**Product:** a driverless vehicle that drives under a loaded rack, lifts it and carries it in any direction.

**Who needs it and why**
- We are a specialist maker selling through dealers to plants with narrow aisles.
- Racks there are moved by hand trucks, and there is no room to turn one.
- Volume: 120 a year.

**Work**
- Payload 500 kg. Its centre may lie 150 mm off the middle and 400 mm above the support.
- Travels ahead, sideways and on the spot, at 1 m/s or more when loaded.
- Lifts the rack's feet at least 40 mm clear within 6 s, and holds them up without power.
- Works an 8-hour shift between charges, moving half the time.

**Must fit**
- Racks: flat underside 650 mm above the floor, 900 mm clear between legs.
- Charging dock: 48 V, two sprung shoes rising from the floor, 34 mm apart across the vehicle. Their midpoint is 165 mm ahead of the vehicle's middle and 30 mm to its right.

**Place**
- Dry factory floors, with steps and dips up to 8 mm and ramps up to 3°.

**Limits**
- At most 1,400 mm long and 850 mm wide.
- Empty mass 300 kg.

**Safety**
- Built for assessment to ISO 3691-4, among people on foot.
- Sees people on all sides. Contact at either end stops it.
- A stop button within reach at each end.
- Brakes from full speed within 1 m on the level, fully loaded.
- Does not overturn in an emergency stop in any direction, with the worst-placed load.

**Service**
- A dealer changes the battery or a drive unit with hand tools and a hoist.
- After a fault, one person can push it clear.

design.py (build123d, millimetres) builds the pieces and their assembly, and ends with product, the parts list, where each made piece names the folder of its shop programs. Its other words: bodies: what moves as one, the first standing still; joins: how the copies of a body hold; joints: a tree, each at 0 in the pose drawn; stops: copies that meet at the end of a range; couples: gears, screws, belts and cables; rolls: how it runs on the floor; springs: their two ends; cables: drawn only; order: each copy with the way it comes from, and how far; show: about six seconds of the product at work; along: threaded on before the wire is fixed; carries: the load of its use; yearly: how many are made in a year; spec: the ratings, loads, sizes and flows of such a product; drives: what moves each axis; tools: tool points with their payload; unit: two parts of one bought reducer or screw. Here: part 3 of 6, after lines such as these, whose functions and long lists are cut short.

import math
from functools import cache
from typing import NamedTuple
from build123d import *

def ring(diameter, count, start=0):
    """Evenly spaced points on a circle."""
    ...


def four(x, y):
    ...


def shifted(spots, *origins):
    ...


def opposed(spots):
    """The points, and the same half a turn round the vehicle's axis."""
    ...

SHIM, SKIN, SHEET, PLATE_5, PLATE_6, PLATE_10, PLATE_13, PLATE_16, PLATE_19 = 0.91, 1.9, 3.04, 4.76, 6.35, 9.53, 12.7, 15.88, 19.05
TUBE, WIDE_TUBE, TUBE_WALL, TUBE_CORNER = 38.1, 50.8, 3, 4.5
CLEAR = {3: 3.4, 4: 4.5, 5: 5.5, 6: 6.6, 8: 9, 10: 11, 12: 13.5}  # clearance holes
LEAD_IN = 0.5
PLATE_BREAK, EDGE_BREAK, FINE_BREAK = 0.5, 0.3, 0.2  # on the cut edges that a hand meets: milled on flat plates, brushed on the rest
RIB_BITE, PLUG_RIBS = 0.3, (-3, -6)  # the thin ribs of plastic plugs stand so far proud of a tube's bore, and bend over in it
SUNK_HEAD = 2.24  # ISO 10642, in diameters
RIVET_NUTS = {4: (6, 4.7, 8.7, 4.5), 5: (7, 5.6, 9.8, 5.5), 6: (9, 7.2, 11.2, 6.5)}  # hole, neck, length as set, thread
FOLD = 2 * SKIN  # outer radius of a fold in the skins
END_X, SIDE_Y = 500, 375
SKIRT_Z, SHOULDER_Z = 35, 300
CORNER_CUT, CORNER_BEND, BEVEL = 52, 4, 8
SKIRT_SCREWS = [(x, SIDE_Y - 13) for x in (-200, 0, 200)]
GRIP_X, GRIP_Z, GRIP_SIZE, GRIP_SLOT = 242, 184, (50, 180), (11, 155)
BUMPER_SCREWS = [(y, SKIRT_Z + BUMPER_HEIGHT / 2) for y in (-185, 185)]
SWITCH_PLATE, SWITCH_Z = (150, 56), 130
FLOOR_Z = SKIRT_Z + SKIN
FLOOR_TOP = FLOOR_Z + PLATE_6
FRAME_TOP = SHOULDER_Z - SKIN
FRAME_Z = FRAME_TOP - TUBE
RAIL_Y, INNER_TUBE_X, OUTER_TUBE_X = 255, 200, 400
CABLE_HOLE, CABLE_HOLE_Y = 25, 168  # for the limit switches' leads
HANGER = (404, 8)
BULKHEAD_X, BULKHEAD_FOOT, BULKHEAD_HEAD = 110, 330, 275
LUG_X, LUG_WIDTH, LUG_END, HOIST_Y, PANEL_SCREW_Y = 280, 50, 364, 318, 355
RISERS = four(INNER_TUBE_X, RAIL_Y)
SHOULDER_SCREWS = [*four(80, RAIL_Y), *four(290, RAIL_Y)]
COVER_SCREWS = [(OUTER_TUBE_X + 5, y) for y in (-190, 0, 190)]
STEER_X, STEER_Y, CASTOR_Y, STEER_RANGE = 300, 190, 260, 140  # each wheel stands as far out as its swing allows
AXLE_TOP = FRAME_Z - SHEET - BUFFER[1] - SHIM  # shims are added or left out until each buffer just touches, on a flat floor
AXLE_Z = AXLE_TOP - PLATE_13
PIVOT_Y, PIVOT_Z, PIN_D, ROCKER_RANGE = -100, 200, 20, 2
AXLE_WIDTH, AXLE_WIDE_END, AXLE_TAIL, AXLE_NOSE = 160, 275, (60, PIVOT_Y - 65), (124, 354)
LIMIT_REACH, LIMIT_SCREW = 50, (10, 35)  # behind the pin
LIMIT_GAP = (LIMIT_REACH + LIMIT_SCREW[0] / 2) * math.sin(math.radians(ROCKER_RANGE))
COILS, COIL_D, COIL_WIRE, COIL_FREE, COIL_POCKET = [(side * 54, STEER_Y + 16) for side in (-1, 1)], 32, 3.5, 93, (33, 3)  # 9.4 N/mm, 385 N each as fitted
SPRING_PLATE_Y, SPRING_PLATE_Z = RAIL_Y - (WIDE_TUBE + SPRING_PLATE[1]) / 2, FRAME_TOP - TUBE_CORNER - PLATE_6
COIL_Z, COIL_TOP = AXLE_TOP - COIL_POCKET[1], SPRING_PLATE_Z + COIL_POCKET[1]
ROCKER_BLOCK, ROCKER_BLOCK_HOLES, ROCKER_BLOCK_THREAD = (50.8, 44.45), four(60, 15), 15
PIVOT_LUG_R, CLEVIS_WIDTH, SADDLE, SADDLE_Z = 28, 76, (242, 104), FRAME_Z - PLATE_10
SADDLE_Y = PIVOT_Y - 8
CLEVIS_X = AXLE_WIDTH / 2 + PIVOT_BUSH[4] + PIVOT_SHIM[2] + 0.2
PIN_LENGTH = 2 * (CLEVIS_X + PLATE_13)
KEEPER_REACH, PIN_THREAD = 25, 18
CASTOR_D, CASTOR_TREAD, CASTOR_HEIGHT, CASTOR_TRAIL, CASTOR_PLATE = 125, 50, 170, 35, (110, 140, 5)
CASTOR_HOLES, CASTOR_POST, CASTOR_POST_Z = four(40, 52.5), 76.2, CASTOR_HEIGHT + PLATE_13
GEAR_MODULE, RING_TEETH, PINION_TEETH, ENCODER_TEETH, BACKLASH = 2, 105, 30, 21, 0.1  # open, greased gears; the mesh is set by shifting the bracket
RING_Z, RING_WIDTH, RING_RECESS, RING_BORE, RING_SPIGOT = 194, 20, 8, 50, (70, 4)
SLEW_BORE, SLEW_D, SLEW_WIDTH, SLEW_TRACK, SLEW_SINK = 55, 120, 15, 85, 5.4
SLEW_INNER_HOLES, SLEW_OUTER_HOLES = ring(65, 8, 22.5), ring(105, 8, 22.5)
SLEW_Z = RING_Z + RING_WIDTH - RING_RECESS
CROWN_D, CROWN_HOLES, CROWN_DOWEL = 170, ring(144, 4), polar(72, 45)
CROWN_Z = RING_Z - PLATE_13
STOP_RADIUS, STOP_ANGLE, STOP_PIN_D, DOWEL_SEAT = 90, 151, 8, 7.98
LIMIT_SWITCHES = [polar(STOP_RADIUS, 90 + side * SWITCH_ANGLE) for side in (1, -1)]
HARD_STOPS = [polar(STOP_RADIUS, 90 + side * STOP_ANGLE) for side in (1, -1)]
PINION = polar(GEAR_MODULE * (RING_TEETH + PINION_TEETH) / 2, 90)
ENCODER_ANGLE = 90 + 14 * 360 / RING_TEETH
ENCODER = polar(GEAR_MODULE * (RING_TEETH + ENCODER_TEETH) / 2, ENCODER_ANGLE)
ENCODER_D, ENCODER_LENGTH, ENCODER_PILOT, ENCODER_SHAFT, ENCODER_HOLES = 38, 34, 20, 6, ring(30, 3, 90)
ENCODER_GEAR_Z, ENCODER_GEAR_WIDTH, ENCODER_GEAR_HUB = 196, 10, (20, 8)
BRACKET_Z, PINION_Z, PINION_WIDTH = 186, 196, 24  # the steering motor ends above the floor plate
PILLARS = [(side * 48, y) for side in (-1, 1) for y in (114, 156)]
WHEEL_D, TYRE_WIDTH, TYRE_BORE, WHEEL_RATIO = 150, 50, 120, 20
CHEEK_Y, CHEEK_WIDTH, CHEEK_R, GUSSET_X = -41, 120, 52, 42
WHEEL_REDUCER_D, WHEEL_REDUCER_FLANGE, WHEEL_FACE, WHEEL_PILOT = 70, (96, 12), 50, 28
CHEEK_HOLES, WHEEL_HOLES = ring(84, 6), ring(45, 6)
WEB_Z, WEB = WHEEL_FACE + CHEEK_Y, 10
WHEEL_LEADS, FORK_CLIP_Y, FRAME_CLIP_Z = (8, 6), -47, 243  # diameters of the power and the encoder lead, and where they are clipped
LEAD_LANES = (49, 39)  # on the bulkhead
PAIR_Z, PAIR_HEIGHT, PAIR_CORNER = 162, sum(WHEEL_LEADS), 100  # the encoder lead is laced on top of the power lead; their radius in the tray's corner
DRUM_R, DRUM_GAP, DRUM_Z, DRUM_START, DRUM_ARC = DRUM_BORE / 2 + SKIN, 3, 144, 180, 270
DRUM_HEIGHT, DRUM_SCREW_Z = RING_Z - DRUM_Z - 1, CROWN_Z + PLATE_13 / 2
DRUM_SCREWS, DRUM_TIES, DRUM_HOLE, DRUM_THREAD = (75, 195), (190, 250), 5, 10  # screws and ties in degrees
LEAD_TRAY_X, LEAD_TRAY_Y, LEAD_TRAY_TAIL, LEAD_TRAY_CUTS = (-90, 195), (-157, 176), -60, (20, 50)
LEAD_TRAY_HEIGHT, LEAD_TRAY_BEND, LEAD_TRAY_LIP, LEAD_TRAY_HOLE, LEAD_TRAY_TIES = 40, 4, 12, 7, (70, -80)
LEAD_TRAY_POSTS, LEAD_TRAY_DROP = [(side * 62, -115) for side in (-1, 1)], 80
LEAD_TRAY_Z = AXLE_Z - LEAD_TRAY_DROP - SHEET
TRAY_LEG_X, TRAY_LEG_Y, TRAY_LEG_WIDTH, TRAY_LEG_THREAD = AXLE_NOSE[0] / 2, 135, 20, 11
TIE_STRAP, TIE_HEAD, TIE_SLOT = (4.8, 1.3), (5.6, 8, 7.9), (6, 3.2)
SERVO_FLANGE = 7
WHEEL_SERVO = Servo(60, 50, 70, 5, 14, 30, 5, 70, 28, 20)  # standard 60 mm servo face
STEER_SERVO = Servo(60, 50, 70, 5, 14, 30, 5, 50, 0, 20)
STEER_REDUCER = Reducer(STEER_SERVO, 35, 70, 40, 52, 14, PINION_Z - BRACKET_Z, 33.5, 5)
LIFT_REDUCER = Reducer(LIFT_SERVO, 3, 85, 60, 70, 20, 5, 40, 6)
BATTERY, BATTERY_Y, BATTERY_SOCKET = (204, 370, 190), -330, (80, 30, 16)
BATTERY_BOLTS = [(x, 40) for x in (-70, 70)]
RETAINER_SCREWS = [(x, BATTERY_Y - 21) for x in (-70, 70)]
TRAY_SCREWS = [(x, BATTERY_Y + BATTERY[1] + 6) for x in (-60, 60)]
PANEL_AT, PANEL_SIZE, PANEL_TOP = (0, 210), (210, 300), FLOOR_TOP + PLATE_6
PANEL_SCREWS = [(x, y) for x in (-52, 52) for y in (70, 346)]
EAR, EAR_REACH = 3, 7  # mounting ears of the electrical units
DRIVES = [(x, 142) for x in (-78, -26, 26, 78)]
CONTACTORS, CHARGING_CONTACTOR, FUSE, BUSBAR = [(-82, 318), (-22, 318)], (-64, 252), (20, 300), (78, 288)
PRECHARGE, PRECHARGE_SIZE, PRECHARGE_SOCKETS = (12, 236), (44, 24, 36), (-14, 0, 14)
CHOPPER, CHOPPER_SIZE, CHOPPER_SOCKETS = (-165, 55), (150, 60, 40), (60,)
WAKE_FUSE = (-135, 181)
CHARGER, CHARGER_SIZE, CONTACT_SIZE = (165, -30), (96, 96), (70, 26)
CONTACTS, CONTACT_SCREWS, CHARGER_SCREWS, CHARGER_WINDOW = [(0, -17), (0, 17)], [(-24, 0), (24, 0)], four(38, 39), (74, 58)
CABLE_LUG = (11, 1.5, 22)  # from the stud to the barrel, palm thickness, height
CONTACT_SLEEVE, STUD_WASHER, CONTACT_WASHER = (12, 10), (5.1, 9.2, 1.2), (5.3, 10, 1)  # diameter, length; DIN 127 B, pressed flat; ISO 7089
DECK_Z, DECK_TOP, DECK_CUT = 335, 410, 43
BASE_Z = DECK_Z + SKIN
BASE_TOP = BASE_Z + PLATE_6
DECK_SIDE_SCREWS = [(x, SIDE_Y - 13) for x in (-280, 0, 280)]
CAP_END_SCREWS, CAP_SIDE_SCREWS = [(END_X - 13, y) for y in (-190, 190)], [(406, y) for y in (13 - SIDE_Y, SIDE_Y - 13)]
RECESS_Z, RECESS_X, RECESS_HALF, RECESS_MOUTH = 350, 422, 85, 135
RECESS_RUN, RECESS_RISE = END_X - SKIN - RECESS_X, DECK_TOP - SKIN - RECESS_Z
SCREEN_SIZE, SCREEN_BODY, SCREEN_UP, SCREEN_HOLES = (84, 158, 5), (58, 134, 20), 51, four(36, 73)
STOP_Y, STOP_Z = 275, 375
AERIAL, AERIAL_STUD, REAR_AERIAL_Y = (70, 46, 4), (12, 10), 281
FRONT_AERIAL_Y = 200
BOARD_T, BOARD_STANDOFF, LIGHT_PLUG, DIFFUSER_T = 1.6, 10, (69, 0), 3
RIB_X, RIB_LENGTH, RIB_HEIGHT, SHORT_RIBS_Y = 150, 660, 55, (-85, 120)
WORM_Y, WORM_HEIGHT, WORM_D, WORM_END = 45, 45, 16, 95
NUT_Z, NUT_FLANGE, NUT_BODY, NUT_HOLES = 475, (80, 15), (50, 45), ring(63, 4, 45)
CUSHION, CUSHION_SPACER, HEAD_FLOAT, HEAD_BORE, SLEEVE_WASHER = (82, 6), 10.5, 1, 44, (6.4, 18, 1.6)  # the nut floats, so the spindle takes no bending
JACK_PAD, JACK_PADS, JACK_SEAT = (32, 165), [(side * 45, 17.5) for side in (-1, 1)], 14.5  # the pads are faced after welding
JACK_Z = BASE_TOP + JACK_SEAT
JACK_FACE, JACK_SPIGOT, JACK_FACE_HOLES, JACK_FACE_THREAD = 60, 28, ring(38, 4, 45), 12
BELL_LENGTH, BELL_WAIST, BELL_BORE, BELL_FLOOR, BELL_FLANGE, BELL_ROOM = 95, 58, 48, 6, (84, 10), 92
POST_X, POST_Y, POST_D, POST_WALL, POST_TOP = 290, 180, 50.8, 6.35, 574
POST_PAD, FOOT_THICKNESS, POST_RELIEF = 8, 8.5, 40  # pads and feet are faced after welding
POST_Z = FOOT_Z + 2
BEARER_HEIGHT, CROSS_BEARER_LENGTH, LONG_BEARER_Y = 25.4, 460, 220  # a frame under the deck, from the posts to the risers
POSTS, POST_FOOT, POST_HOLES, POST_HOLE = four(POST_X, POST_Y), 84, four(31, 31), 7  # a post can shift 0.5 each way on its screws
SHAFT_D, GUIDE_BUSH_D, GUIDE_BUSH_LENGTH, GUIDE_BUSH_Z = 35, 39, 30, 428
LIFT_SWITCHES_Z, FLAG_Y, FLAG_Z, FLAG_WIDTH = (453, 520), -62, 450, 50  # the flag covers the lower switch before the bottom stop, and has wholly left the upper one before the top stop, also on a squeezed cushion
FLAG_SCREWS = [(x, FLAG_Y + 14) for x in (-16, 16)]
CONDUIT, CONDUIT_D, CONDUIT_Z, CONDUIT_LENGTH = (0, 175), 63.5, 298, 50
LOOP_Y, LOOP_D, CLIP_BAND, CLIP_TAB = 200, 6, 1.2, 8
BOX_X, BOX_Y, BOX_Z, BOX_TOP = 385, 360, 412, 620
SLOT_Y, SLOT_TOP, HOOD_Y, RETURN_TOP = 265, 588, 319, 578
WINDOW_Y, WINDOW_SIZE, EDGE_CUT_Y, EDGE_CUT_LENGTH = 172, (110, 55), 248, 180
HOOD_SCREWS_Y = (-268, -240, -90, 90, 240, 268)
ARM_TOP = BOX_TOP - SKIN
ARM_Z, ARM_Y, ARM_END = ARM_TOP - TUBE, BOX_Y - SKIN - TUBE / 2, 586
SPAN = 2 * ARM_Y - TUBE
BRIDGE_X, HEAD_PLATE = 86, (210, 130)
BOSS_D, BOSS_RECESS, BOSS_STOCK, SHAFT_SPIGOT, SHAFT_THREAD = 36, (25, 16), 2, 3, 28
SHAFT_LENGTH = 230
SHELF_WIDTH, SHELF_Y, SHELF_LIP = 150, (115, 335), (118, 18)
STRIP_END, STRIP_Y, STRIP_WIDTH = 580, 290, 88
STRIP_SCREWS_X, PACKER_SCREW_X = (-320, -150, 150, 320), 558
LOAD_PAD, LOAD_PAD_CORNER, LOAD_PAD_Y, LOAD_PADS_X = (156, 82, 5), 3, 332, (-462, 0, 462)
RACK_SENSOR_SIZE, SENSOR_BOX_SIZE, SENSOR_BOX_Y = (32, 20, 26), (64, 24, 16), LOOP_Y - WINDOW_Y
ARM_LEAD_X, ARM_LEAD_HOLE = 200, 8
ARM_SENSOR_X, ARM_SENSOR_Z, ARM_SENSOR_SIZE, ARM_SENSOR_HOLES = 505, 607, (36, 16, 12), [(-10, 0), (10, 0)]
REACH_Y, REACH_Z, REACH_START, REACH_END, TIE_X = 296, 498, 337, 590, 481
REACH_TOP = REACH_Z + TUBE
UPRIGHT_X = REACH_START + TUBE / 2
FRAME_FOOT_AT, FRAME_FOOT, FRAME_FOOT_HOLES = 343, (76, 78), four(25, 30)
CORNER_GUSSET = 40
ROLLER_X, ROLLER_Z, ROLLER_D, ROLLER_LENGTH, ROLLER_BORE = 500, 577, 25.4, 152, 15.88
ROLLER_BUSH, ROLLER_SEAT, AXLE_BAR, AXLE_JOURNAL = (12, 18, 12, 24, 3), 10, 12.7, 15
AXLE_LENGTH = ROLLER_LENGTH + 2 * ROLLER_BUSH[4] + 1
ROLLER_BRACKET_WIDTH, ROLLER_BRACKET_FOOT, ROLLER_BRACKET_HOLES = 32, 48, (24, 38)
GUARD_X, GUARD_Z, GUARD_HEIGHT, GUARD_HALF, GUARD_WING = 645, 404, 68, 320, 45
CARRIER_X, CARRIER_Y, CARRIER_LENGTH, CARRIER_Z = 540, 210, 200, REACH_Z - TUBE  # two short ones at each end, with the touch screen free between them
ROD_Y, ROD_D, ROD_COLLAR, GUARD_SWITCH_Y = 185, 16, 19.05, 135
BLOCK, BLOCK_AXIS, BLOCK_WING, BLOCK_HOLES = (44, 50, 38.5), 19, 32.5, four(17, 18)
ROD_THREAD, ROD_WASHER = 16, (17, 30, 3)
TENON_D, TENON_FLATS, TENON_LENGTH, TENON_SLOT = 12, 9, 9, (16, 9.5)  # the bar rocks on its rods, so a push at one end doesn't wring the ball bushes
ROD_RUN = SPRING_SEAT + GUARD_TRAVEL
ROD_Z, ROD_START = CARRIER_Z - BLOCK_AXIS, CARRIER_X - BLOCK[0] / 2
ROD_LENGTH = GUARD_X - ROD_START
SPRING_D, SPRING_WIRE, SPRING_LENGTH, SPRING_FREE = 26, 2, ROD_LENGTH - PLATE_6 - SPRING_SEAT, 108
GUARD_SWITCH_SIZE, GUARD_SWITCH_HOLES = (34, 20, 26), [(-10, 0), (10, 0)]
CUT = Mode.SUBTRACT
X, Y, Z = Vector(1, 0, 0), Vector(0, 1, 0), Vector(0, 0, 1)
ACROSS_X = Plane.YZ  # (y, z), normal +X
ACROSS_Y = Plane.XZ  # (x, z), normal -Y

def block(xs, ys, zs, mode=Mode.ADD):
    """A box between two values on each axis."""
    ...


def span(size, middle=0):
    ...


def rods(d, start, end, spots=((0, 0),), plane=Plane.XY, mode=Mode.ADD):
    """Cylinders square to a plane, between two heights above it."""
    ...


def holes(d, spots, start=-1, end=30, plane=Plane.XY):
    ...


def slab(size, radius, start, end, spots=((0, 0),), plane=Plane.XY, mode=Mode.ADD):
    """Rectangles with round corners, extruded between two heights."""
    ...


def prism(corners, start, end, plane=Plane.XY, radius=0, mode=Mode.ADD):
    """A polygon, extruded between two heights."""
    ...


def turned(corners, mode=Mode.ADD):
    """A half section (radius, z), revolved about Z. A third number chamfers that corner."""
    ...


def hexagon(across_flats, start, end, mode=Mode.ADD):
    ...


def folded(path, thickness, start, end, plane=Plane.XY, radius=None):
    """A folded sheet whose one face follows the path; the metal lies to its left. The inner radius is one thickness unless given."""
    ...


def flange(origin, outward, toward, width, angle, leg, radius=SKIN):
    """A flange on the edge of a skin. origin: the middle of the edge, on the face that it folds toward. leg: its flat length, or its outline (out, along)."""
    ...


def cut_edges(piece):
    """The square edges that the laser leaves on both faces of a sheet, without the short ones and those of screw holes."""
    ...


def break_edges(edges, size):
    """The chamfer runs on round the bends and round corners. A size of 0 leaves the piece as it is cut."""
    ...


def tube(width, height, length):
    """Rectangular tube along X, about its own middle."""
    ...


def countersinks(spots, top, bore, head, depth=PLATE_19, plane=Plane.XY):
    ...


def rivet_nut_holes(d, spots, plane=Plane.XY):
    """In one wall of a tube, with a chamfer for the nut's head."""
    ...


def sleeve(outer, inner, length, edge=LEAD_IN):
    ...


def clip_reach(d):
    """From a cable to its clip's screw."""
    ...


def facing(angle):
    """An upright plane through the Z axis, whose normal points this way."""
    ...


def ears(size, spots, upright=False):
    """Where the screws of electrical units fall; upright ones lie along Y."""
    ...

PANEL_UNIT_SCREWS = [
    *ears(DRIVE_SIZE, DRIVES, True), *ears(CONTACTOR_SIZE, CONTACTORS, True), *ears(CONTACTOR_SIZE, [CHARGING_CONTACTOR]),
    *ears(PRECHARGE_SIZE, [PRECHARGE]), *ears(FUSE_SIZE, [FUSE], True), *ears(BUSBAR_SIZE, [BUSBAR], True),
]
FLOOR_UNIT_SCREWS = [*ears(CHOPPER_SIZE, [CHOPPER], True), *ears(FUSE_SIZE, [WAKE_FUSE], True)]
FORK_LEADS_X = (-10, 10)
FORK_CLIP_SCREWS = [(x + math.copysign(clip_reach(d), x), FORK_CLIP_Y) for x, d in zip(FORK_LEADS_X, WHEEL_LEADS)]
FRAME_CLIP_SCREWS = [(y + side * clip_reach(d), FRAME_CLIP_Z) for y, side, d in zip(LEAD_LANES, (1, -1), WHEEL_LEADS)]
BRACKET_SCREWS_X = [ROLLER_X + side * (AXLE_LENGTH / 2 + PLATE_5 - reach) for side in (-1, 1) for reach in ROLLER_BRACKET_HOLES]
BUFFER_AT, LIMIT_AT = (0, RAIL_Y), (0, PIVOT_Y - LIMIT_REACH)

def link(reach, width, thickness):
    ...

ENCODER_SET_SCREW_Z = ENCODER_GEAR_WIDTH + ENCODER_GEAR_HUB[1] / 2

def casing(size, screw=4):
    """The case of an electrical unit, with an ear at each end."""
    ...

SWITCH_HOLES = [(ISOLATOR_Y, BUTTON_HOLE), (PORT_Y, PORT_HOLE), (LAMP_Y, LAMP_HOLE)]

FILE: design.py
def make_nut_cushion():
    with BuildPart() as cushion:
        rods(CUSHION[0], 0, CUSHION[1])
        holes(HEAD_BORE, [(0, 0)])
        holes(CUSHION_SPACER, NUT_HOLES)
    return cushion.part


def make_cushion_spacer():
    """Its screw clamps it to the sleeve and the nut; the head plate lies free round it, between cushion and washer."""
    with BuildPart() as spacer:
        sleeve(CUSHION_SPACER, CLEAR[6], CUSHION[1] + PLATE_13, 0.3)
    return spacer.part


def make_post_foot(thickness=FOOT_THICKNESS):
    """Its sole is uppermost."""
    with BuildPart() as foot:
        slab((POST_FOOT, POST_FOOT), 8, 0, thickness)
        holes(POST_D + 0.2, [(0, 0)])
        holes(POST_HOLE, POST_HOLES)
    return foot.part


def make_guide_post():
    """One bore holds both bushes, and each is pressed in flush from its own end."""
    top, seat = POST_TOP - POST_Z, GUIDE_BUSH_Z - POST_Z
    relief, bore = POST_RELIEF / 2, GUIDE_BUSH_D / 2
    with BuildPart() as post:
        turned([(relief, 0, LEAD_IN), (POST_D / 2, 0), (POST_D / 2, top, LEAD_IN), (bore, top, 1), (bore, seat), (relief, seat - 2)])
    return post.part


def make_guide_bush():
    with BuildPart() as bush:
        sleeve(GUIDE_BUSH_D + 0.04, SHAFT_D + 0.04, GUIDE_BUSH_LENGTH)
    return bush.part


def make_guide_shaft():
    radius = SHAFT_D / 2 - 0.02  # f7
    with BuildPart() as shaft:
        turned([(0, -SHAFT_LENGTH), (radius, -SHAFT_LENGTH, 2), (radius, 0, LEAD_IN), (0, 0)])
        holes(12, [(0, 0)], -SHAFT_THREAD, 0)
    return shaft.part


@cache
def make_proximity_switch(d, length):
    """Its sensing face is z = 0."""
    with BuildPart() as switch:
        rods(d, 0, length)
    return switch.part


# ======== Moving top

ARM_SCREWS_X = (-PACKER_SCREW_X, *STRIP_SCREWS_X, PACKER_SCREW_X)


def make_arm():
    with BuildPart() as arm:
        tube(TUBE, TUBE, 2 * ARM_END)
        rivet_nut_holes(5, [(x, 0) for x in ARM_SCREWS_X])
        level = ARM_SENSOR_Z - ARM_Z - TUBE / 2
        holes(3, shifted(ARM_SENSOR_HOLES, (ARM_SENSOR_X, level)), 0, TUBE, ACROSS_Y)
        holes(ARM_LEAD_HOLE, [(ARM_SENSOR_X, level)], 0, TUBE, ACROSS_Y)  # the sensor's cable runs inside the arm
        holes(ARM_LEAD_HOLE, [(ARM_LEAD_X, level)], -TUBE, 0, ACROSS_Y)
    return arm.part


def make_bridge_tube():
    with BuildPart() as bridge:
        tube(WIDE_TUBE, TUBE, SPAN)
        holes(6, [(0, 0)], 0, TUBE)  # vent
    return bridge.part


def make_guide_bar():
    with BuildPart() as bar:
        tube(WIDE_TUBE, TUBE, SPAN)
        holes(BOSS_D, [(-POST_Y, 0), (POST_Y, 0)], -TUBE, TUBE)
        rivet_nut_holes(5, [(y, 0) for y in HOOD_SCREWS_Y])
    return bar.part


def make_shaft_boss(blank=False):
    """The shaft's seat is uppermost. It is welded in as a solid blank; all four are then faced and bored to the posts' centres in one set-up."""
    body, rim, top = BOSS_D / 2 - 0.1, WIDE_TUBE / 2, ARM_TOP - POST_TOP + (BOSS_STOCK if blank else 0)
    with BuildPart() as boss:
        turned([(0, 0), (body, 0, 1), (body, TUBE), (rim, TUBE), (rim, top), (0, top)])
        if not blank:
            holes(SHAFT_D, [(0, 0)], top - SHAFT_SPIGOT, top)
            holes(CLEAR[12], [(0, 0)], 0, top)
            holes(BOSS_RECESS[0], [(0, 0)], 0, BOSS_RECESS[1])
    return boss.part

def make_head_plate():
    with BuildPart() as plate:
        slab(HEAD_PLATE, 6, 0, PLATE_13)
        holes(HEAD_BORE, [(0, 0)])
        holes(CUSHION_SPACER + 2 * HEAD_FLOAT, NUT_HOLES)
        holes(5, FLAG_SCREWS)
    return plate.part


def make_sensor_shelf():
    """With its lip, the bridge tubes and the arm it makes a closed tray under a window and an edge cut-out of the hood."""
    lip, end = (y - WINDOW_Y for y in SHELF_Y)
    with BuildPart() as shelf:
        block(span(SHELF_WIDTH), (lip + 2 * SHEET, end), (0, SHEET))
        folded([(lip, SHELF_LIP[1]), (lip, 0), (0, 0)], SHEET, *span(SHELF_LIP[0]), ACROSS_X)
        holes(3, [*ears(RACK_SENSOR_SIZE, [(0, 0)]), *ears(SENSOR_BOX_SIZE, [(0, SENSOR_BOX_Y)])])
    return shelf.part


def make_switch_flag():
    with BuildPart() as flag:
        folded([(23, 0), (0, 0), (0, FLAG_Z - ARM_Z + PLATE_13)], SHEET, *span(FLAG_WIDTH), ACROSS_X)
        holes(CLEAR[5], shifted(FLAG_SCREWS, (0, -FLAG_Y)), -5, 0)
    return flag.part


def make_rack_sensor():
    with BuildPart() as sensor:
        casing(RACK_SENSOR_SIZE, 3)
        rods(10, RACK_SENSOR_SIZE[2], RACK_SENSOR_SIZE[2] + 2, [(-7, 0), (7, 0)])
    return sensor.part


SENSOR_BOX_SOCKETS = [(x, 0) for x in range(-24, 25, 12)]


def make_sensor_box():
    with BuildPart() as box:
        casing(SENSOR_BOX_SIZE, 3)
        rods(10, SENSOR_BOX_SIZE[2], SENSOR_BOX_SIZE[2] + 6, SENSOR_BOX_SOCKETS)
    return box.part


def make_arm_sensor():
    with BuildPart() as sensor:
        slab(ARM_SENSOR_SIZE, 2, 0, ARM_SENSOR_SIZE[2])
        holes(CLEAR[3], ARM_SENSOR_HOLES)
        rods(ARM_LEAD_HOLE - 0.5, -4, 0)  # cable spout
    return sensor.part


BOX_HEIGHT = BOX_TOP - BOX_Z
HOOD_SCREWS = [(side * POST_X, y) for side in (1, -1) for y in HOOD_SCREWS_Y]


def make_hood(edge=EDGE_BREAK):
    top = (BOX_HEIGHT - 5, BOX_HEIGHT)
    with BuildPart() as hood:
        folded([(BOX_X, 0), (BOX_X, BOX_HEIGHT), (-BOX_X, BOX_HEIGHT), (-BOX_X, 0)], SKIN, -HOOD_Y, HOOD_Y, ACROSS_Y)
        for side in (-1, 1):
            block(span(2 * END_X), (side * SLOT_Y, side * BOX_Y), (0, SLOT_TOP - BOX_Z), CUT)  # the roller frames pass here
            slab((EDGE_CUT_LENGTH, 2 * (BOX_Y - EDGE_CUT_Y)), 3, *top, [(0, side * BOX_Y)], mode=CUT)
            slab(WINDOW_SIZE, 3, *top, [(0, side * WINDOW_Y)], mode=CUT)
        holes(14, POSTS, *top)
        holes(CLEAR[5], HOOD_SCREWS, *top)
        break_edges(cut_edges(hood), edge)
    return hood.part


def make_box_side():
    inside, half, low = BOX_Y - SKIN, BOX_X - CORNER_BEND - SKIN, RETURN_TOP - BOX_Z
    with BuildPart() as side:
        block((-half, half), (inside, BOX_Y), (0, BOX_HEIGHT - FOLD))
        flange((0, inside, BOX_HEIGHT - FOLD), Z, -Y, 2 * half, 90, BOX_Y - HOOD_Y - FOLD - 2)
        for end in (-1, 1):
            flange((end * half, inside, low / 2), X * end, -Y, low, 90, inside - CORNER_BEND - HOOD_Y, CORNER_BEND)
        holes(CLEAR[5], [(x, ARM_Y) for x in STRIP_SCREWS_X], BOX_HEIGHT - 5, BOX_HEIGHT)
    return side.part


def make_packer():
    with BuildPart() as packer:
        slab((STRIP_END - BOX_X - 4, 30), 3, 0, SKIN, [((STRIP_END + BOX_X) / 2 - PACKER_SCREW_X, 0)])
        holes(CLEAR[5], [(0, 0)])
    return packer.part


def make_strip(edge=PLATE_BREAK):
    """y = 0 lies over the middle of its arm."""
    with BuildPart() as strip:
        slab((2 * STRIP_END, STRIP_WIDTH), 3, 0, PLATE_5, [(0, STRIP_Y + STRIP_WIDTH / 2 - ARM_Y)])
        countersinks([(x, 0) for x in ARM_SCREWS_X], PLATE_5, CLEAR[5], 5 * SUNK_HEAD)
        break_edges(cut_edges(strip), edge)
    return strip.part


def make_load_pad():
    with BuildPart() as pad:
        slab(LOAD_PAD, LOAD_PAD_CORNER, 0, LOAD_PAD[2])
    return pad.part


@cache
def make_tube_plug(width):
    with BuildPart() as plug:
        slab((width, TUBE), TUBE_CORNER, 0, 4)
        chamfer(plug.edges().group_by(Axis.Z)[-1], 1.5)
        slab([size - 2 * (TUBE_WALL + RIB_BITE) for size in (width, TUBE)], 3, -10, 0)
        for z in PLUG_RIBS:
            slab([size - 2 * TUBE_WALL + 0.04 for size in (width, TUBE)], 3, z - 0.8, z)  # as fitted
        slab((width - 11, TUBE - 11), 2, -10, 0, mode=CUT)
    return plug.part


# ======== Roller frames and guard

REACH_MIDDLE, UPRIGHT_Z = (REACH_START + REACH_END) / 2, BASE_TOP + PLATE_10


def make_frame_foot():
    with BuildPart() as foot:
        slab(FRAME_FOOT, 6, 0, PLATE_10)
        holes(CLEAR[6], FRAME_FOOT_HOLES)
        holes(10, [(UPRIGHT_X - FRAME_FOOT_AT, 0)])  # vent
    return foot.part


def make_upright():
    with BuildPart() as upright:
        tube(TUBE, TUBE, REACH_Z - UPRIGHT_Z)
    return upright.part


def make_roller_arm():
    with BuildPart() as arm:
        tube(TUBE, TUBE, REACH_END - REACH_START)
        rivet_nut_holes(6, [(x - REACH_MIDDLE, 0) for x in BRACKET_SCREWS_X])
    return arm.part


def make_tie_bar():
    with BuildPart() as tie:
        tube(TUBE, TUBE, 2 * REACH_Y - TUBE)
        holes(6, [(0, 0)], -TUBE, 0)  # vent
    return tie.part


def make_corner_gusset():
    with BuildPart() as gusset:
        prism([(6, 0), (CORNER_GUSSET, 0), (CORNER_GUSSET, 5), (5, CORNER_GUSSET), (0, CORNER_GUSSET), (0, 6)], 0, PLATE_6)
    return gusset.part


def make_roller_bracket():
    """The outer face of the upright is x = 0, and the foot points along +X."""
    height, radius = ROLLER_Z - REACH_TOP, ROLLER_BRACKET_WIDTH / 2
    with BuildPart() as bracket:
        folded([(0, height), (0, 0), (ROLLER_BRACKET_FOOT, 0)], PLATE_5, -radius, radius, ACROSS_Y)
        rods(ROLLER_BRACKET_WIDTH, 0, PLATE_5, [(0, height)], ACROSS_X)
        holes(CLEAR[8], [(0, height)], 0, PLATE_5, ACROSS_X)
        holes(CLEAR[6], [(x, 0) for x in ROLLER_BRACKET_HOLES], 0, PLATE_5)
    return bracket.part


def make_roller():
    bore, seat, depth, half = ROLLER_BORE / 2, ROLLER_BUSH[1] / 2, ROLLER_SEAT, ROLLER_LENGTH / 2
    with BuildPart() as roller:
        turned([(bore, depth - half), (seat, depth - half), (seat, -half, LEAD_IN), (ROLLER_D / 2, -half, LEAD_IN), (ROLLER_D / 2, half, LEAD_IN), (seat, half, LEAD_IN), (seat, half - depth), (bore, half - depth)])
    return roller.part


def make_roller_axle():
    journal, half, shoulder = ROLLER_BUSH[0] / 2 - 0.025, AXLE_LENGTH / 2, AXLE_LENGTH / 2 - AXLE_JOURNAL
    with BuildPart() as axle:
        turned([(0, -half), (journal, -half, LEAD_IN), (journal, -shoulder), (AXLE_BAR / 2, 1 - shoulder), (AXLE_BAR / 2, shoulder - 1), (journal, shoulder), (journal, half, LEAD_IN), (0, half)])
        for side in (-1, 1):
            holes(8, [(0, 0)], side * half, side * shoulder)
    return axle.part


GUARD_UNIT_SCREWS = [shifted(BLOCK_HOLES, (0, -ROD_Y), (0, ROD_Y)), shifted(GUARD_SWITCH_HOLES, (0, -GUARD_SWITCH_Y), (0, GUARD_SWITCH_Y))]


def make_guard_carrier():
    with BuildPart() as carrier:
        tube(WIDE_TUBE, TUBE, CARRIER_LENGTH)
        rivet_nut_holes(4, [(y - CARRIER_Y, x) for spots in GUARD_UNIT_SCREWS for x, y in spots if y > 0], Plane.XY.reverse())
    return carrier.part


def make_bush_block():
    with BuildPart() as housing:
        block(span(BLOCK[0]), span(BLOCK[1]), (0, BLOCK_WING))
        block(span(BLOCK[0]), span(26), (0, BLOCK[2]))
        holes(ROD_D + 0.02, [(0, BLOCK_AXIS)], *span(BLOCK[0]), ACROSS_X)
        holes(4.3, BLOCK_HOLES, 0, BLOCK_WING)
    return housing.part


def make_guard_rod():
    """Its tenon lies loose in the bar's slot, and the flats keep the stop plate in front of its switch."""
    radius, collar, tenon, shoulder = ROD_D / 2 - 0.01, ROD_COLLAR / 2, TENON_D / 2, ROD_LENGTH - TENON_LENGTH
    with BuildPart() as rod:
        turned([(0, 0), (radius, 0, LEAD_IN), (radius, ROD_RUN), (collar, ROD_RUN), (collar, shoulder, LEAD_IN), (tenon, shoulder), (tenon, ROD_LENGTH, LEAD_IN), (0, ROD_LENGTH)])
        for side in (-1, 1):
            block(span(ROD_COLLAR), (side * TENON_FLATS / 2, side * collar), (shoulder, ROD_LENGTH), CUT)
        holes(8, [(0, 0)], 0, ROD_THREAD)
        holes(6, [(0, 0)], ROD_LENGTH - ROD_THREAD, ROD_LENGTH)
    return rod.part


def make_guard_spring():
    """Drawn as the room that its ten coils fill"""
    with BuildPart() as spring:
        rods(SPRING_D, 0, SPRING_LENGTH)
        holes(SPRING_D - 2 * SPRING_WIRE, [(0, 0)], 0, SPRING_LENGTH)
    return spring.part


def make_stop_plate():
    with BuildPart() as plate:
        link(ROD_Y - GUARD_SWITCH_Y, 32, SHEET)
        holes(CLEAR[8], [(0, 0)])
    return plate.part


def make_guard_switch():
    with BuildPart() as switch:
        slab(GUARD_SWITCH_SIZE, 2, 0, GUARD_SWITCH_SIZE[2])
        rods(12, 1.5 - BLOCK[0] / 2, 0, [(0, BLOCK_AXIS)], ACROSS_X)  # it senses the stop plate until the bar is pushed in
        holes(CLEAR[4], GUARD_SWITCH_HOLES)
    return switch.part


def make_guard_bar(edge=EDGE_BREAK):
    x, y = GUARD_X - GUARD_WING, GUARD_HALF + GUARD_WING
    with BuildPart() as bar:
        folded([(x, -y), (GUARD_X, -GUARD_HALF), (GUARD_X, GUARD_HALF), (x, y)], PLATE_6, 0, GUARD_HEIGHT)
        break_edges(cut_edges(bar), edge)
        slab(TENON_SLOT, 2, GUARD_X - 10, GUARD_X, [(side * ROD_Y, ROD_Z - GUARD_Z) for side in (-1, 1)], ACROSS_X, CUT)
    return bar.part


# ======== Standard fasteners

KEY_SIZE = {3: 2.5, 4: 3, 5: 4, 6: 5, 8: 6, 10: 8, 12: 10}
CAP_HEAD = {3: 5.5, 4: 7, 5: 8.5, 6: 10, 8: 13, 10: 16, 12: 18}
BUTTON_HEAD = {3: 5.7, 4: 7.6, 5: 9.5, 6: 10.5, 8: 14}


@cache
def make_screw(standard, d, length):
    with BuildPart() as screw:
        if standard == "ISO4762":
            turned([(0, -length), (d / 2, -length), (d / 2, 0), (CAP_HEAD[d] / 2, 0), (CAP_HEAD[d] / 2, d, d / 10), (0, d)])
            hexagon(KEY_SIZE[d], 0.45 * d, d, CUT)
        elif standard == "ISO7380":
            rim, top = BUTTON_HEAD[d] / 2, 0.55 * d
            turned([(0, -length), (d / 2, -length), (d / 2, 0), (rim, 0), (rim, 0.15 * top), (0.8 * rim, 0.65 * top), (0.45 * rim, top), (0, top)])
            hexagon(0.62 * d, 0.4 * top, top, CUT)
        elif standard == "ISO10642":
            turned([(0, -length), (d / 2, -length), (d / 2, -0.62 * d), (SUNK_HEAD * d / 2, 0), (0, 0)])
            hexagon(0.6 * d, -0.44 * d, 0, CUT)
        elif standard == "ISO4017":
            rods(d, -length, 0)
            hexagon(CAP_HEAD[d], 0, 0.66 * d)
        else:
            rods(d, -length, 0)
            hexagon(d / 2, -d / 2, 0, CUT)
    return screw.part


@cache
def make_nut(d, across_flats, height):
    with BuildPart() as nut:
        hexagon(across_flats, 0, height)
        holes(d, [(0, 0)])
    return nut.part


@cache
def make_rivet_nut(d):
    """As set, flush with the wall at z = 0; the collar that folds behind the wall is left out"""
    hole, neck, length, thread = RIVET_NUTS[d]
    with BuildPart() as nut:
        turned([(d / 2, -length), (hole / 2, -length, 0.3), (hole / 2, -LEAD_IN), (hole / 2 + LEAD_IN, 0), (neck / 2, 0), (neck / 2, thread - length), (d / 2, thread - length)])
    return nut.part


@cache
def make_washer(bore, outer, thickness):
    with BuildPart() as washer:
        rods(outer, 0, thickness)
        holes(bore, [(0, 0)])
    return washer.part


@cache
def make_dowel(d, length):
    with BuildPart() as dowel:
        turned([(0, 0), (d / 2, 0, d / 10), (d / 2, length, d / 10), (0, length)])
    return dowel.part


@cache
def make_grommet(hole, bore):
    """For a tube's wall, which lies between z = 0 and its thickness below."""
    rim, back = hole / 2 + 1.5, -TUBE_WALL - 1.5
    with BuildPart() as grommet:
        turned([(bore / 2, back), (hole / 2 - 0.5, back), (hole / 2 + 0.7, -TUBE_WALL), (hole / 2, -TUBE_WALL), (hole / 2, 0), (rim, 0), (rim, 1.5, 0.8), (bore / 2, 1.5)])
    return grommet.part


@cache
def make_cable_tie(thickness):
    """Drawn tight round a wheel motor's two leads, which run along Y, and the sheet behind x = 0. Its tail is cut off."""
    (low, high), (width, strap), back = WHEEL_LEADS, TIE_STRAP, -thickness - 0.2
    corners = [(PAIR_HEIGHT / 2 * low / high, 0), (PAIR_HEIGHT / 2 * high / low, PAIR_HEIGHT)]
    with BuildSketch() as bundle:
        Polygon((-thickness, 0), *corners, (-thickness, PAIR_HEIGHT), align=None)
        for corner, d in zip(corners, WHEEL_LEADS):
            fillet(bundle.vertices().sort_by_distance((*corner, 0))[0], d / 2)
    with BuildPart() as tie:
        with BuildSketch(ACROSS_Y):
            offset(bundle.sketch, strap)
            add(bundle.sketch, mode=CUT)
        extrude(amount=width / 2, both=True)
        block((back - TIE_HEAD[0], back), span(TIE_HEAD[1]), span(TIE_HEAD[2]))
    return tie.part


STANDOFFS = {3: (5.5, 6, 6), 6: (10, 10, 12)}  # across flats, stud, depth of the female thread


@cache
def make_standoff(d, length):
    across_flats, stud, depth = STANDOFFS[d]
    with BuildPart() as standoff:
        hexagon(across_flats, 0, length)
        rods(d, -stud, 0)
        holes(d, [(0, 0)], length - depth, length)
    return standoff.part


# ======== Where each copy sits. Most come in two halves: the second is the first, half a turn round the vehicle's axis.

HALF_TURN, QUARTER_TURN, UPENDED = Rot(0, 0, 180), Rot(0, 0, 90), Rot(0, 90, 0)


def seat(point, way, x_way=None):
    """A place whose Z points along the way."""
    return Plane(point, x_dir=x_way, z_dir=way).location


def above(z, spots, turn=0):
    return [Location((x, y, z), (0, 0, turn)) for x, y in spots]


def below(z, spots):
    return [Location((x, y, z), (180, 0, 0)) for x, y in spots]


def within(place, places):
    return [place * p for p in places]


def both(*places):
    return [*places, *within(HALF_TURN, places)]


def modules(*places):
    return both(*within(Pos(STEER_X, STEER_Y, 0), places))


def rockers(*places):
    return both(*within(Pos(STEER_X, 0, 0), places))


def in_mesh(centre, angle, teeth, z):
    """A gear's place, turned so that its gaps meet the ring gear's teeth."""
    return Location((*centre, z), (0, 0, angle + 180 + (180 + angle * RING_TEETH) / teeth))


def motor_screws(place, servo):
    return within(place, below(-SERVO_FLANGE, ring(servo.circle, 4, 45)))


TUBE_MIDDLE, ARM_MIDDLE, REACH_LEVEL = FRAME_Z + TUBE / 2, ARM_Z + TUBE / 2, REACH_Z + TUBE / 2
WHEEL_AT = seat((0, 0, WHEEL_D / 2), Y, -X)
WHEEL_REDUCER_AT = WHEEL_AT * Pos(0, 0, CHEEK_Y)
WHEEL_MOTOR_AT = WHEEL_REDUCER_AT * Pos(0, 0, -WHEEL_REDUCER_FLANGE[1])
STEER_REDUCER_AT = seat((*PINION, BRACKET_Z), Z, Y)
STEER_MOTOR_AT = STEER_REDUCER_AT * Pos(0, 0, -STEER_REDUCER.length)
ENCODER_GEAR_AT = in_mesh(ENCODER, ENCODER_ANGLE, ENCODER_TEETH, ENCODER_GEAR_Z)
WORM_Z = JACK_Z + WORM_HEIGHT
BELL_AT = seat((JACK_FACE, WORM_Y, WORM_Z), X, Y)
LIFT_REDUCER_AT = seat((JACK_FACE + BELL_LENGTH, WORM_Y, WORM_Z), -X, -Y)
LIFT_MOTOR_AT = LIFT_REDUCER_AT * Pos(0, 0, -LIFT_REDUCER.length)
KEEPER_AT = seat((PIN_LENGTH / 2, PIVOT_Y, PIVOT_Z), X, Y)
CASTORS = opposed([(STEER_X, -CASTOR_Y)])
LIVE_STUDS = shifted(CONTACTS, CHARGER)
CONTACT_SPOTS = shifted(CONTACT_SCREWS, *LIVE_STUDS)
SWITCH_PLATE_AT = seat((-END_X, 0, SWITCH_Z), -X, -Y)
ISOLATOR_AT, PORT_AT, LAMP_AT = (SWITCH_PLATE_AT * Pos(-y, 0, SKIN) for y, _ in SWITCH_HOLES)
RECESS_AT = HALF_TURN * seat((END_X - SKIN, 0, RECESS_Z), (RECESS_RISE, 0, RECESS_RUN), (-RECESS_RUN, 0, RECESS_RISE))
SCREEN_AT = RECESS_AT * Pos(SCREEN_UP, 0, 0)
STOP_AT = seat((END_X, STOP_Y, STOP_Z), X, Y)
AERIALS_AT = [seat((END_X, FRONT_AERIAL_Y, STOP_Z), X, Y), seat((-END_X, REAR_AERIAL_Y, STOP_Z), -X, -Y)]
BOARD_Z = BASE_TOP + BOARD_STANDOFF
HEAD_Z, STRIP_TOP = ARM_Z - PLATE_13, BOX_TOP + PLATE_5
ARM_SENSOR_AT = seat((ARM_SENSOR_X, SKIN - BOX_Y, ARM_SENSOR_Z), -Y, X)
SIDES = (-1, 1)
ROLLERS = [(ROLLER_X, side * REACH_Y) for side in SIDES]
RODS_Y = [side * ROD_Y for side in SIDES]
CLIP_AT = Location((-RIB_X, LOOP_Y, BASE_TOP + RIB_HEIGHT), (0, 0, -90))
CONTACT_TOP = FLOOR_Z - PLATE_6
SLEEVE_TOP = CONTACT_TOP + CONTACT_SLEEVE[1]
BOSS_SEAT = ARM_TOP - BOSS_RECESS[1]


def lead_clips(k):
    """The clips of the wheel motors' power (0) or encoder (1) leads: under each fork's crown, then on each bulkhead."""
    way = (1, -1)[k]
    return [*modules(seat((FORK_LEADS_X[k], FORK_CLIP_Y, CROWN_Z), -Z, X * -way)), *both(seat((BULKHEAD_X + PLATE_5, LEAD_LANES[k], FRAME_CLIP_Z), X, Y * way))]


def roller_ends(reach):
    return both(*(seat((x + end * reach, y, ROLLER_Z), X * end) for x, y in ROLLERS for end in SIDES))


PLACES = {
    # Chassis frame
    "Rail": above(TUBE_MIDDLE, [(0, RAIL_Y), (0, -RAIL_Y)]),
    "Inner cross tube": both(Pos(INNER_TUBE_X, 0, TUBE_MIDDLE) * QUARTER_TURN),
    "Outer cross tube": both(Pos(OUTER_TUBE_X, 0, TUBE_MIDDLE) * QUARTER_TURN),
    "Hanger": both(Pos(*HANGER, (FRAME_Z + FLOOR_TOP) / 2) * UPENDED),
    "Bulkhead": both(seat((BULKHEAD_X, 0, FLOOR_TOP), X, Y)),
    "Floor plate": [Pos(0, 0, FLOOR_Z)],
    "Bumper beam": both(seat((END_X - SKIN - PLATE_6, 0, FLOOR_TOP), X, Y)),
    "Corner sill": both(Pos(0, 0, FLOOR_TOP)),
    "Hoist lug": both(*above(FRAME_TOP - PLATE_13, [(side * LUG_X, RAIL_Y + WIDE_TUBE / 2) for side in SIDES])),
    "Axle pad": rockers(Pos(*BUFFER_AT, FRAME_Z - SHEET)),
    "Spring plate": rockers(*below(SPRING_PLATE_Z + PLATE_6, [(0, SPRING_PLATE_Y)])),
    "Saddle": rockers(Pos(0, SADDLE_Y, SADDLE_Z)),
    "Clevis lug": rockers(*(seat((x, PIVOT_Y, PIVOT_Z), X, Y) for x in (-PIN_LENGTH / 2, CLEVIS_X))),
    "Castor post": both(Pos(STEER_X, -RAIL_Y, (CASTOR_POST_Z + FRAME_Z) / 2) * UPENDED),
    "Castor seat": above(CASTOR_HEIGHT, CASTORS),
    "Riser": above(FRAME_TOP, RISERS),
    "Frame rivet nut": above(FRAME_TOP, SHOULDER_SCREWS),
    "Frame grommet": both(*(seat((INNER_TUBE_X + side * WIDE_TUBE / 2, CABLE_HOLE_Y, TUBE_MIDDLE), X * side) for side in (-1, 1))),
    # Rockers and castors
    "Axle plate": rockers(Pos(0, 0, AXLE_Z)),
    "Rocker block": rockers(Pos(0, PIVOT_Y, PIVOT_Z)),
    "Rocker block screw": rockers(*above(AXLE_TOP, shifted(ROCKER_BLOCK_HOLES, (0, PIVOT_Y)))),
    "Pivot bush": rockers(*(seat((side * AXLE_WIDTH / 2, PIVOT_Y, PIVOT_Z), X * side) for side in SIDES)),
    "Pivot shim": rockers(*(seat((side * CLEVIS_X, PIVOT_Y, PIVOT_Z), X * -side) for side in SIDES)),
    "Rocker pin": rockers(seat((-PIN_LENGTH / 2, PIVOT_Y, PIVOT_Z), X)),
    "Pin keeper": rockers(KEEPER_AT),
    "Keeper screw": rockers(*within(KEEPER_AT, above(PLATE_5, [(0, 0), (KEEPER_REACH, 0)]))),
    "Buffer shim": rockers(Pos(*BUFFER_AT, AXLE_TOP)),
    "Rocker stop": rockers(Pos(*BUFFER_AT, AXLE_TOP + SHIM)),
    "Rocker spring": rockers(*above(COIL_Z, COILS)),
    "Rocker limit screw": rockers(*below(SADDLE_Z - LIMIT_GAP - LIMIT_SCREW[1], [LIMIT_AT])),  # its tip meets the saddle when the wheel hangs
    "Rocker limit nut": rockers(*below(AXLE_Z, [LIMIT_AT])),
    "Castor plate": above(CASTOR_HEIGHT, CASTORS),
    "Castor fork": above(CASTOR_HEIGHT, CASTORS),
    "Castor wheel": [seat((x - CASTOR_TRAIL, y, CASTOR_D / 2), Y) for x, y in CASTORS],
    "Castor screw": below(CASTOR_HEIGHT - CASTOR_PLATE[2], shifted(CASTOR_HOLES, *CASTORS)),
    # Drive modules
    "Steering hub": modules(Pos(0, 0, SLEW_Z + SLEW_WIDTH)),
    "Hub screw": modules(*above(AXLE_TOP, SLEW_INNER_HOLES)),
    "Slewing inner ring": modules(Pos(0, 0, SLEW_Z)),
    "Slewing outer ring": modules(Pos(0, 0, SLEW_Z)),
    "Slewing ring screw": modules(*above(SLEW_Z + SLEW_WIDTH - SLEW_SINK, SLEW_OUTER_HOLES)),
    "Ring gear": modules(Pos(0, 0, RING_Z)),
    "Stop pin": modules(Pos(0, STOP_RADIUS, AXLE_Z - 26)),
    "Hard stop": modules(*above(AXLE_TOP - 24, HARD_STOPS)),
    "Steering limit switch": modules(*above(AXLE_Z - 1, LIMIT_SWITCHES)),
    "Limit switch nut": modules(*above(AXLE_TOP, LIMIT_SWITCHES)),
    "Fork crown": modules(Pos(0, 0, CROWN_Z)),
    "Crown dowel": modules(Pos(*CROWN_DOWEL, CROWN_Z + 1)),
    "Crown screw": modules(*below(CROWN_Z, CROWN_HOLES)),
    "Fork cheek": modules(seat((0, CHEEK_Y + PLATE_13, WHEEL_D / 2), -Y, X)),
    "Fork gusset": modules(*(seat((side * GUSSET_X - PLATE_6 / 2, CHEEK_Y, CROWN_Z), X, -Y) for side in SIDES)),
    "Wheel reducer case": modules(WHEEL_REDUCER_AT),
    "Wheel reducer output": modules(WHEEL_REDUCER_AT),
    "Wheel reducer input": modules(WHEEL_MOTOR_AT),
    "Wheel reducer screw": modules(*within(WHEEL_MOTOR_AT, below(0, CHEEK_HOLES))),
    "Wheel hub": modules(WHEEL_AT),
    "Tyre": modules(WHEEL_AT),
    "Wheel screw": modules(*within(WHEEL_AT, above(WEB_Z + WEB, WHEEL_HOLES))),
    **{f"Wheel motor {part}": modules(WHEEL_MOTOR_AT) for part in ("stator", "rotor", "brake", "encoder")},
    "Wheel motor screw": modules(*motor_screws(WHEEL_MOTOR_AT, WHEEL_SERVO)),
    "Power lead clip": lead_clips(0),
    "Encoder lead clip": lead_clips(1),

    "Fork clip screw": modules(*below(CROWN_Z - 2 * CLIP_BAND, FORK_CLIP_SCREWS)),
    "Frame clip screw": both(*(seat((BULKHEAD_X + PLATE_5 + 2 * CLIP_BAND, y, z), X) for y, z in FRAME_CLIP_SCREWS)),
    "Lead drum": modules(Pos(0, 0, DRUM_Z)),
    "Lead drum screw": modules(*(facing(angle).location * Pos(0, DRUM_SCREW_Z, DRUM_R) for angle in DRUM_SCREWS)),
    "Drum tie": modules(*(Rot(0, 0, angle) * Pos(DRUM_R, 0, PAIR_Z) for angle in DRUM_TIES)),
    "Lead tray": modules(Pos(0, 0, LEAD_TRAY_Z)),
    "Lead tray standoff": modules(*below(AXLE_Z, LEAD_TRAY_POSTS)),
    "Lead tray screw": modules(*below(LEAD_TRAY_Z, LEAD_TRAY_POSTS), seat((TRAY_LEG_X + SHEET, TRAY_LEG_Y, AXLE_Z + PLATE_13 / 2), X)),
    "Tray tie": modules(*above(PAIR_Z, [(x, LEAD_TRAY_Y[0] + SHEET) for x in LEAD_TRAY_TIES], 90)),
    "Steering bracket": modules(Pos(0, 0, BRACKET_Z)),
    "Pillar": modules(*above(BRACKET_Z + PLATE_6, PILLARS)),
    "Pillar screw": modules(*below(BRACKET_Z, PILLARS)),
    "Steering reducer case": modules(STEER_REDUCER_AT),
    "Steering reducer output": modules(in_mesh(PINION, 90, PINION_TEETH, BRACKET_Z)),
    "Steering reducer input": modules(STEER_MOTOR_AT),
    "Steering reducer screw": modules(*within(STEER_REDUCER_AT, above(PLATE_6, ring(STEER_REDUCER.circle, 4, 45)))),
    **{f"Steering motor {part}": modules(STEER_MOTOR_AT) for part in ("stator", "rotor", "encoder")},
    "Steering motor screw": modules(*motor_screws(STEER_MOTOR_AT, STEER_SERVO)),
    "Pinion": modules(in_mesh(PINION, 90, PINION_TEETH, PINION_Z)),
    "Pinion washer": modules(Pos(*PINION, PINION_Z + PINION_WIDTH)),
    "Pinion screw": modules(Pos(*PINION, PINION_Z + PINION_WIDTH + 1.2)),
    "Angle encoder": modules(Pos(*ENCODER, BRACKET_Z)),
    "Angle encoder shaft": modules(ENCODER_GEAR_AT * Pos(0, 0, BRACKET_Z - ENCODER_GEAR_Z)),
    "Angle encoder screw": modules(*above(BRACKET_Z + PLATE_6, shifted(ENCODER_HOLES, ENCODER))),
    "Encoder gear": modules(ENCODER_GEAR_AT),
    "Encoder set screw": modules(ENCODER_GEAR_AT * seat((ENCODER_SHAFT / 2 + 7.5, 0, ENCODER_SET_SCREW_Z), X)),
    # Battery and power
    "Battery tray": [Pos(0, 0, FLOOR_TOP)],
    "Tray screw": above(FLOOR_TOP + SKIN, TRAY_SCREWS),
    "Battery": [Pos(0, BATTERY_Y, FLOOR_TOP + SKIN)],
    "Battery retainer": [Pos(0, BATTERY_Y, FLOOR_TOP + SKIN)],
    "Retainer screw": above(FLOOR_TOP + SKIN + SHEET, RETAINER_SCREWS),
    "Battery screw": [seat((x, BATTERY_Y - SHEET, FLOOR_TOP + SKIN + z), -Y) for x, z in BATTERY_BOLTS],
    "Electrical plate": [Pos(*PANEL_AT, FLOOR_TOP)],
    "Electrical plate screw": above(PANEL_TOP, PANEL_SCREWS),
    "Servo drive": above(PANEL_TOP, DRIVES, 90),
    "Contactor": above(PANEL_TOP, CONTACTORS, 90),
    "Charging contactor": above(PANEL_TOP, [CHARGING_CONTACTOR]),
    "Precharge unit": above(PANEL_TOP, [PRECHARGE]),
    "Main fuse": above(PANEL_TOP, [FUSE], 90),
    "Distribution block": above(PANEL_TOP, [BUSBAR], 90),
    "Power unit screw": above(PANEL_TOP + EAR, PANEL_UNIT_SCREWS),
    "Brake chopper": above(FLOOR_TOP, [CHOPPER], 90),
    "Wake-up fuse": above(FLOOR_TOP, [WAKE_FUSE], 90),
    "Floor unit screw": above(FLOOR_TOP + EAR, FLOOR_UNIT_SCREWS),
    "Charging block": [Pos(*CHARGER, CONTACT_TOP)],
    "Charging block screw": below(CONTACT_TOP, shifted(CHARGER_SCREWS, CHARGER)),
    "Charging contact": below(CONTACT_TOP, LIVE_STUDS),
    "Contact screw": below(CONTACT_TOP - PLATE_5, CONTACT_SPOTS),
    "Contact washer": above(FLOOR_Z, CONTACT_SPOTS),
    "Contact nut": above(FLOOR_Z + CONTACT_WASHER[2], CONTACT_SPOTS),
    "Contact stud": below(CONTACT_TOP - PLATE_5, LIVE_STUDS),
    "Contact sleeve": above(CONTACT_TOP, LIVE_STUDS),
    "Cable lug": above(SLEEVE_TOP, LIVE_STUDS),
    "Stud washer": above(SLEEVE_TOP + CABLE_LUG[1], LIVE_STUDS),
    "Stud nut": above(SLEEVE_TOP + CABLE_LUG[1] + STUD_WASHER[2], LIVE_STUDS),
    # Lower covers
    "Side panel": both(Pos(0, 0, SKIRT_Z)),
    "Grip plate": both(seat((GRIP_X, SIDE_Y - SKIN, GRIP_Z), -Y, X)),
    "Grip pocket": both(seat((GRIP_X, SIDE_Y - 2 * SKIN, GRIP_Z), -Y, X)),
    "Side panel screw": both(*below(SKIRT_Z, SKIRT_SCREWS)),
    "Panel top screw": above(SHOULDER_Z, four(LUG_X, PANEL_SCREW_Y)),
    "Front cover": [Pos(0, 0, SKIRT_Z)],
    "Rear cover": [HALF_TURN * Pos(0, 0, SKIRT_Z)],
    "Cover top": both(Pos(0, 0, FRAME_TOP)),
    "Cover screw": both(*above(FRAME_TOP, COVER_SCREWS)),
    "Shoulder sheet": [Pos(0, 0, FRAME_TOP)],
    "Shoulder screw": above(SHOULDER_Z, SHOULDER_SCREWS),
    "Bumper carrier": both(Pos(0, 0, SKIRT_Z)),
    "Safety edge": both(Pos(0, 0, SKIRT_Z)),
    "Bumper screw": both(*(seat((END_X + SHEET, y, z), X) for y, z in BUMPER_SCREWS)),
    "Switch plate": [SWITCH_PLATE_AT],
    "Isolator body": [ISOLATOR_AT],
    "Isolator spindle": [ISOLATOR_AT],
    "Isolator nut": [ISOLATOR_AT],
    "Isolator knob": [ISOLATOR_AT],
    "Service port": [PORT_AT],
    "Service port nut": [PORT_AT * Pos(0, 0, -2 * SKIN - 3)],
    "Lamp bezel": [LAMP_AT],
    "Lamp lens": [LAMP_AT],
    "Lamp nut": [LAMP_AT * Pos(0, 0, -2 * SKIN - 2.5)],
    # Deck
    "Deck plate": [Pos(0, 0, BASE_Z)],
    "Deck screw": above(BASE_TOP, RISERS),
    "Cross rib": [seat((-RIB_X - PLATE_10 / 2, 0, BASE_TOP), X, Y)],
    "Motor rib": [seat((RIB_X - PLATE_10 / 2, 0, BASE_TOP), X, Y)],
    "Switch rib": [seat((0, SHORT_RIBS_Y[0] + PLATE_6 / 2, BASE_TOP), -Y, X)],
    "Short rib": [seat((0, SHORT_RIBS_Y[1] + PLATE_6 / 2, BASE_TOP), -Y, X)],
    "Jack pad": above(BASE_TOP, JACK_PADS),
    "Post pad": above(BASE_TOP, POSTS),
    "Cross bearer": both(Pos(POST_X, 0, BASE_Z - BEARER_HEIGHT / 2) * QUARTER_TURN),
    "Long bearer": both(seat((0, LONG_BEARER_Y + PLATE_10 / 2, BASE_Z - BEARER_HEIGHT), -Y, X)),
    "Conduit": [Pos(*CONDUIT, CONDUIT_Z)],
    "Conduit bush": [*below(CONDUIT_Z, [CONDUIT]), *above(CONDUIT_Z + CONDUIT_LENGTH, [CONDUIT])],
    "Cable clip": [CLIP_AT],
    "Cable clip screw": [CLIP_AT * Pos(clip_reach(LOOP_D), 0, 2 * CLIP_BAND)],
    "Deck side": both(Pos(0, 0, DECK_Z)),
    "Front cap": [Pos(0, 0, DECK_Z)],
    "Rear cap": [HALF_TURN * Pos(0, 0, DECK_Z)],
    "Front cap top": [Pos(0, 0, DECK_TOP - SKIN)],
    "Rear cap top": [HALF_TURN * Pos(0, 0, DECK_TOP - SKIN)],
    "Deck skin screw": below(DECK_Z, opposed([*DECK_SIDE_SCREWS, *CAP_END_SCREWS, *CAP_SIDE_SCREWS])),
    "Screen recess": [RECESS_AT],
    "Touch screen": [SCREEN_AT],
    "Screen glass": [SCREEN_AT],
    "Screen screw": within(SCREEN_AT, below(-SKIN, SCREEN_HOLES)),
    **{f"Stop button {part}": both(STOP_AT) for part in ("body", "head", "contacts")},
    "Stop button nut": both(STOP_AT * Pos(0, 0, -SKIN - 6)),
    "Front aerial": AERIALS_AT[:1],
    "Rear aerial": AERIALS_AT[1:],
    "Aerial nut": [place * Location((0, 0, -SKIN), (180, 0, 0)) for place in AERIALS_AT],
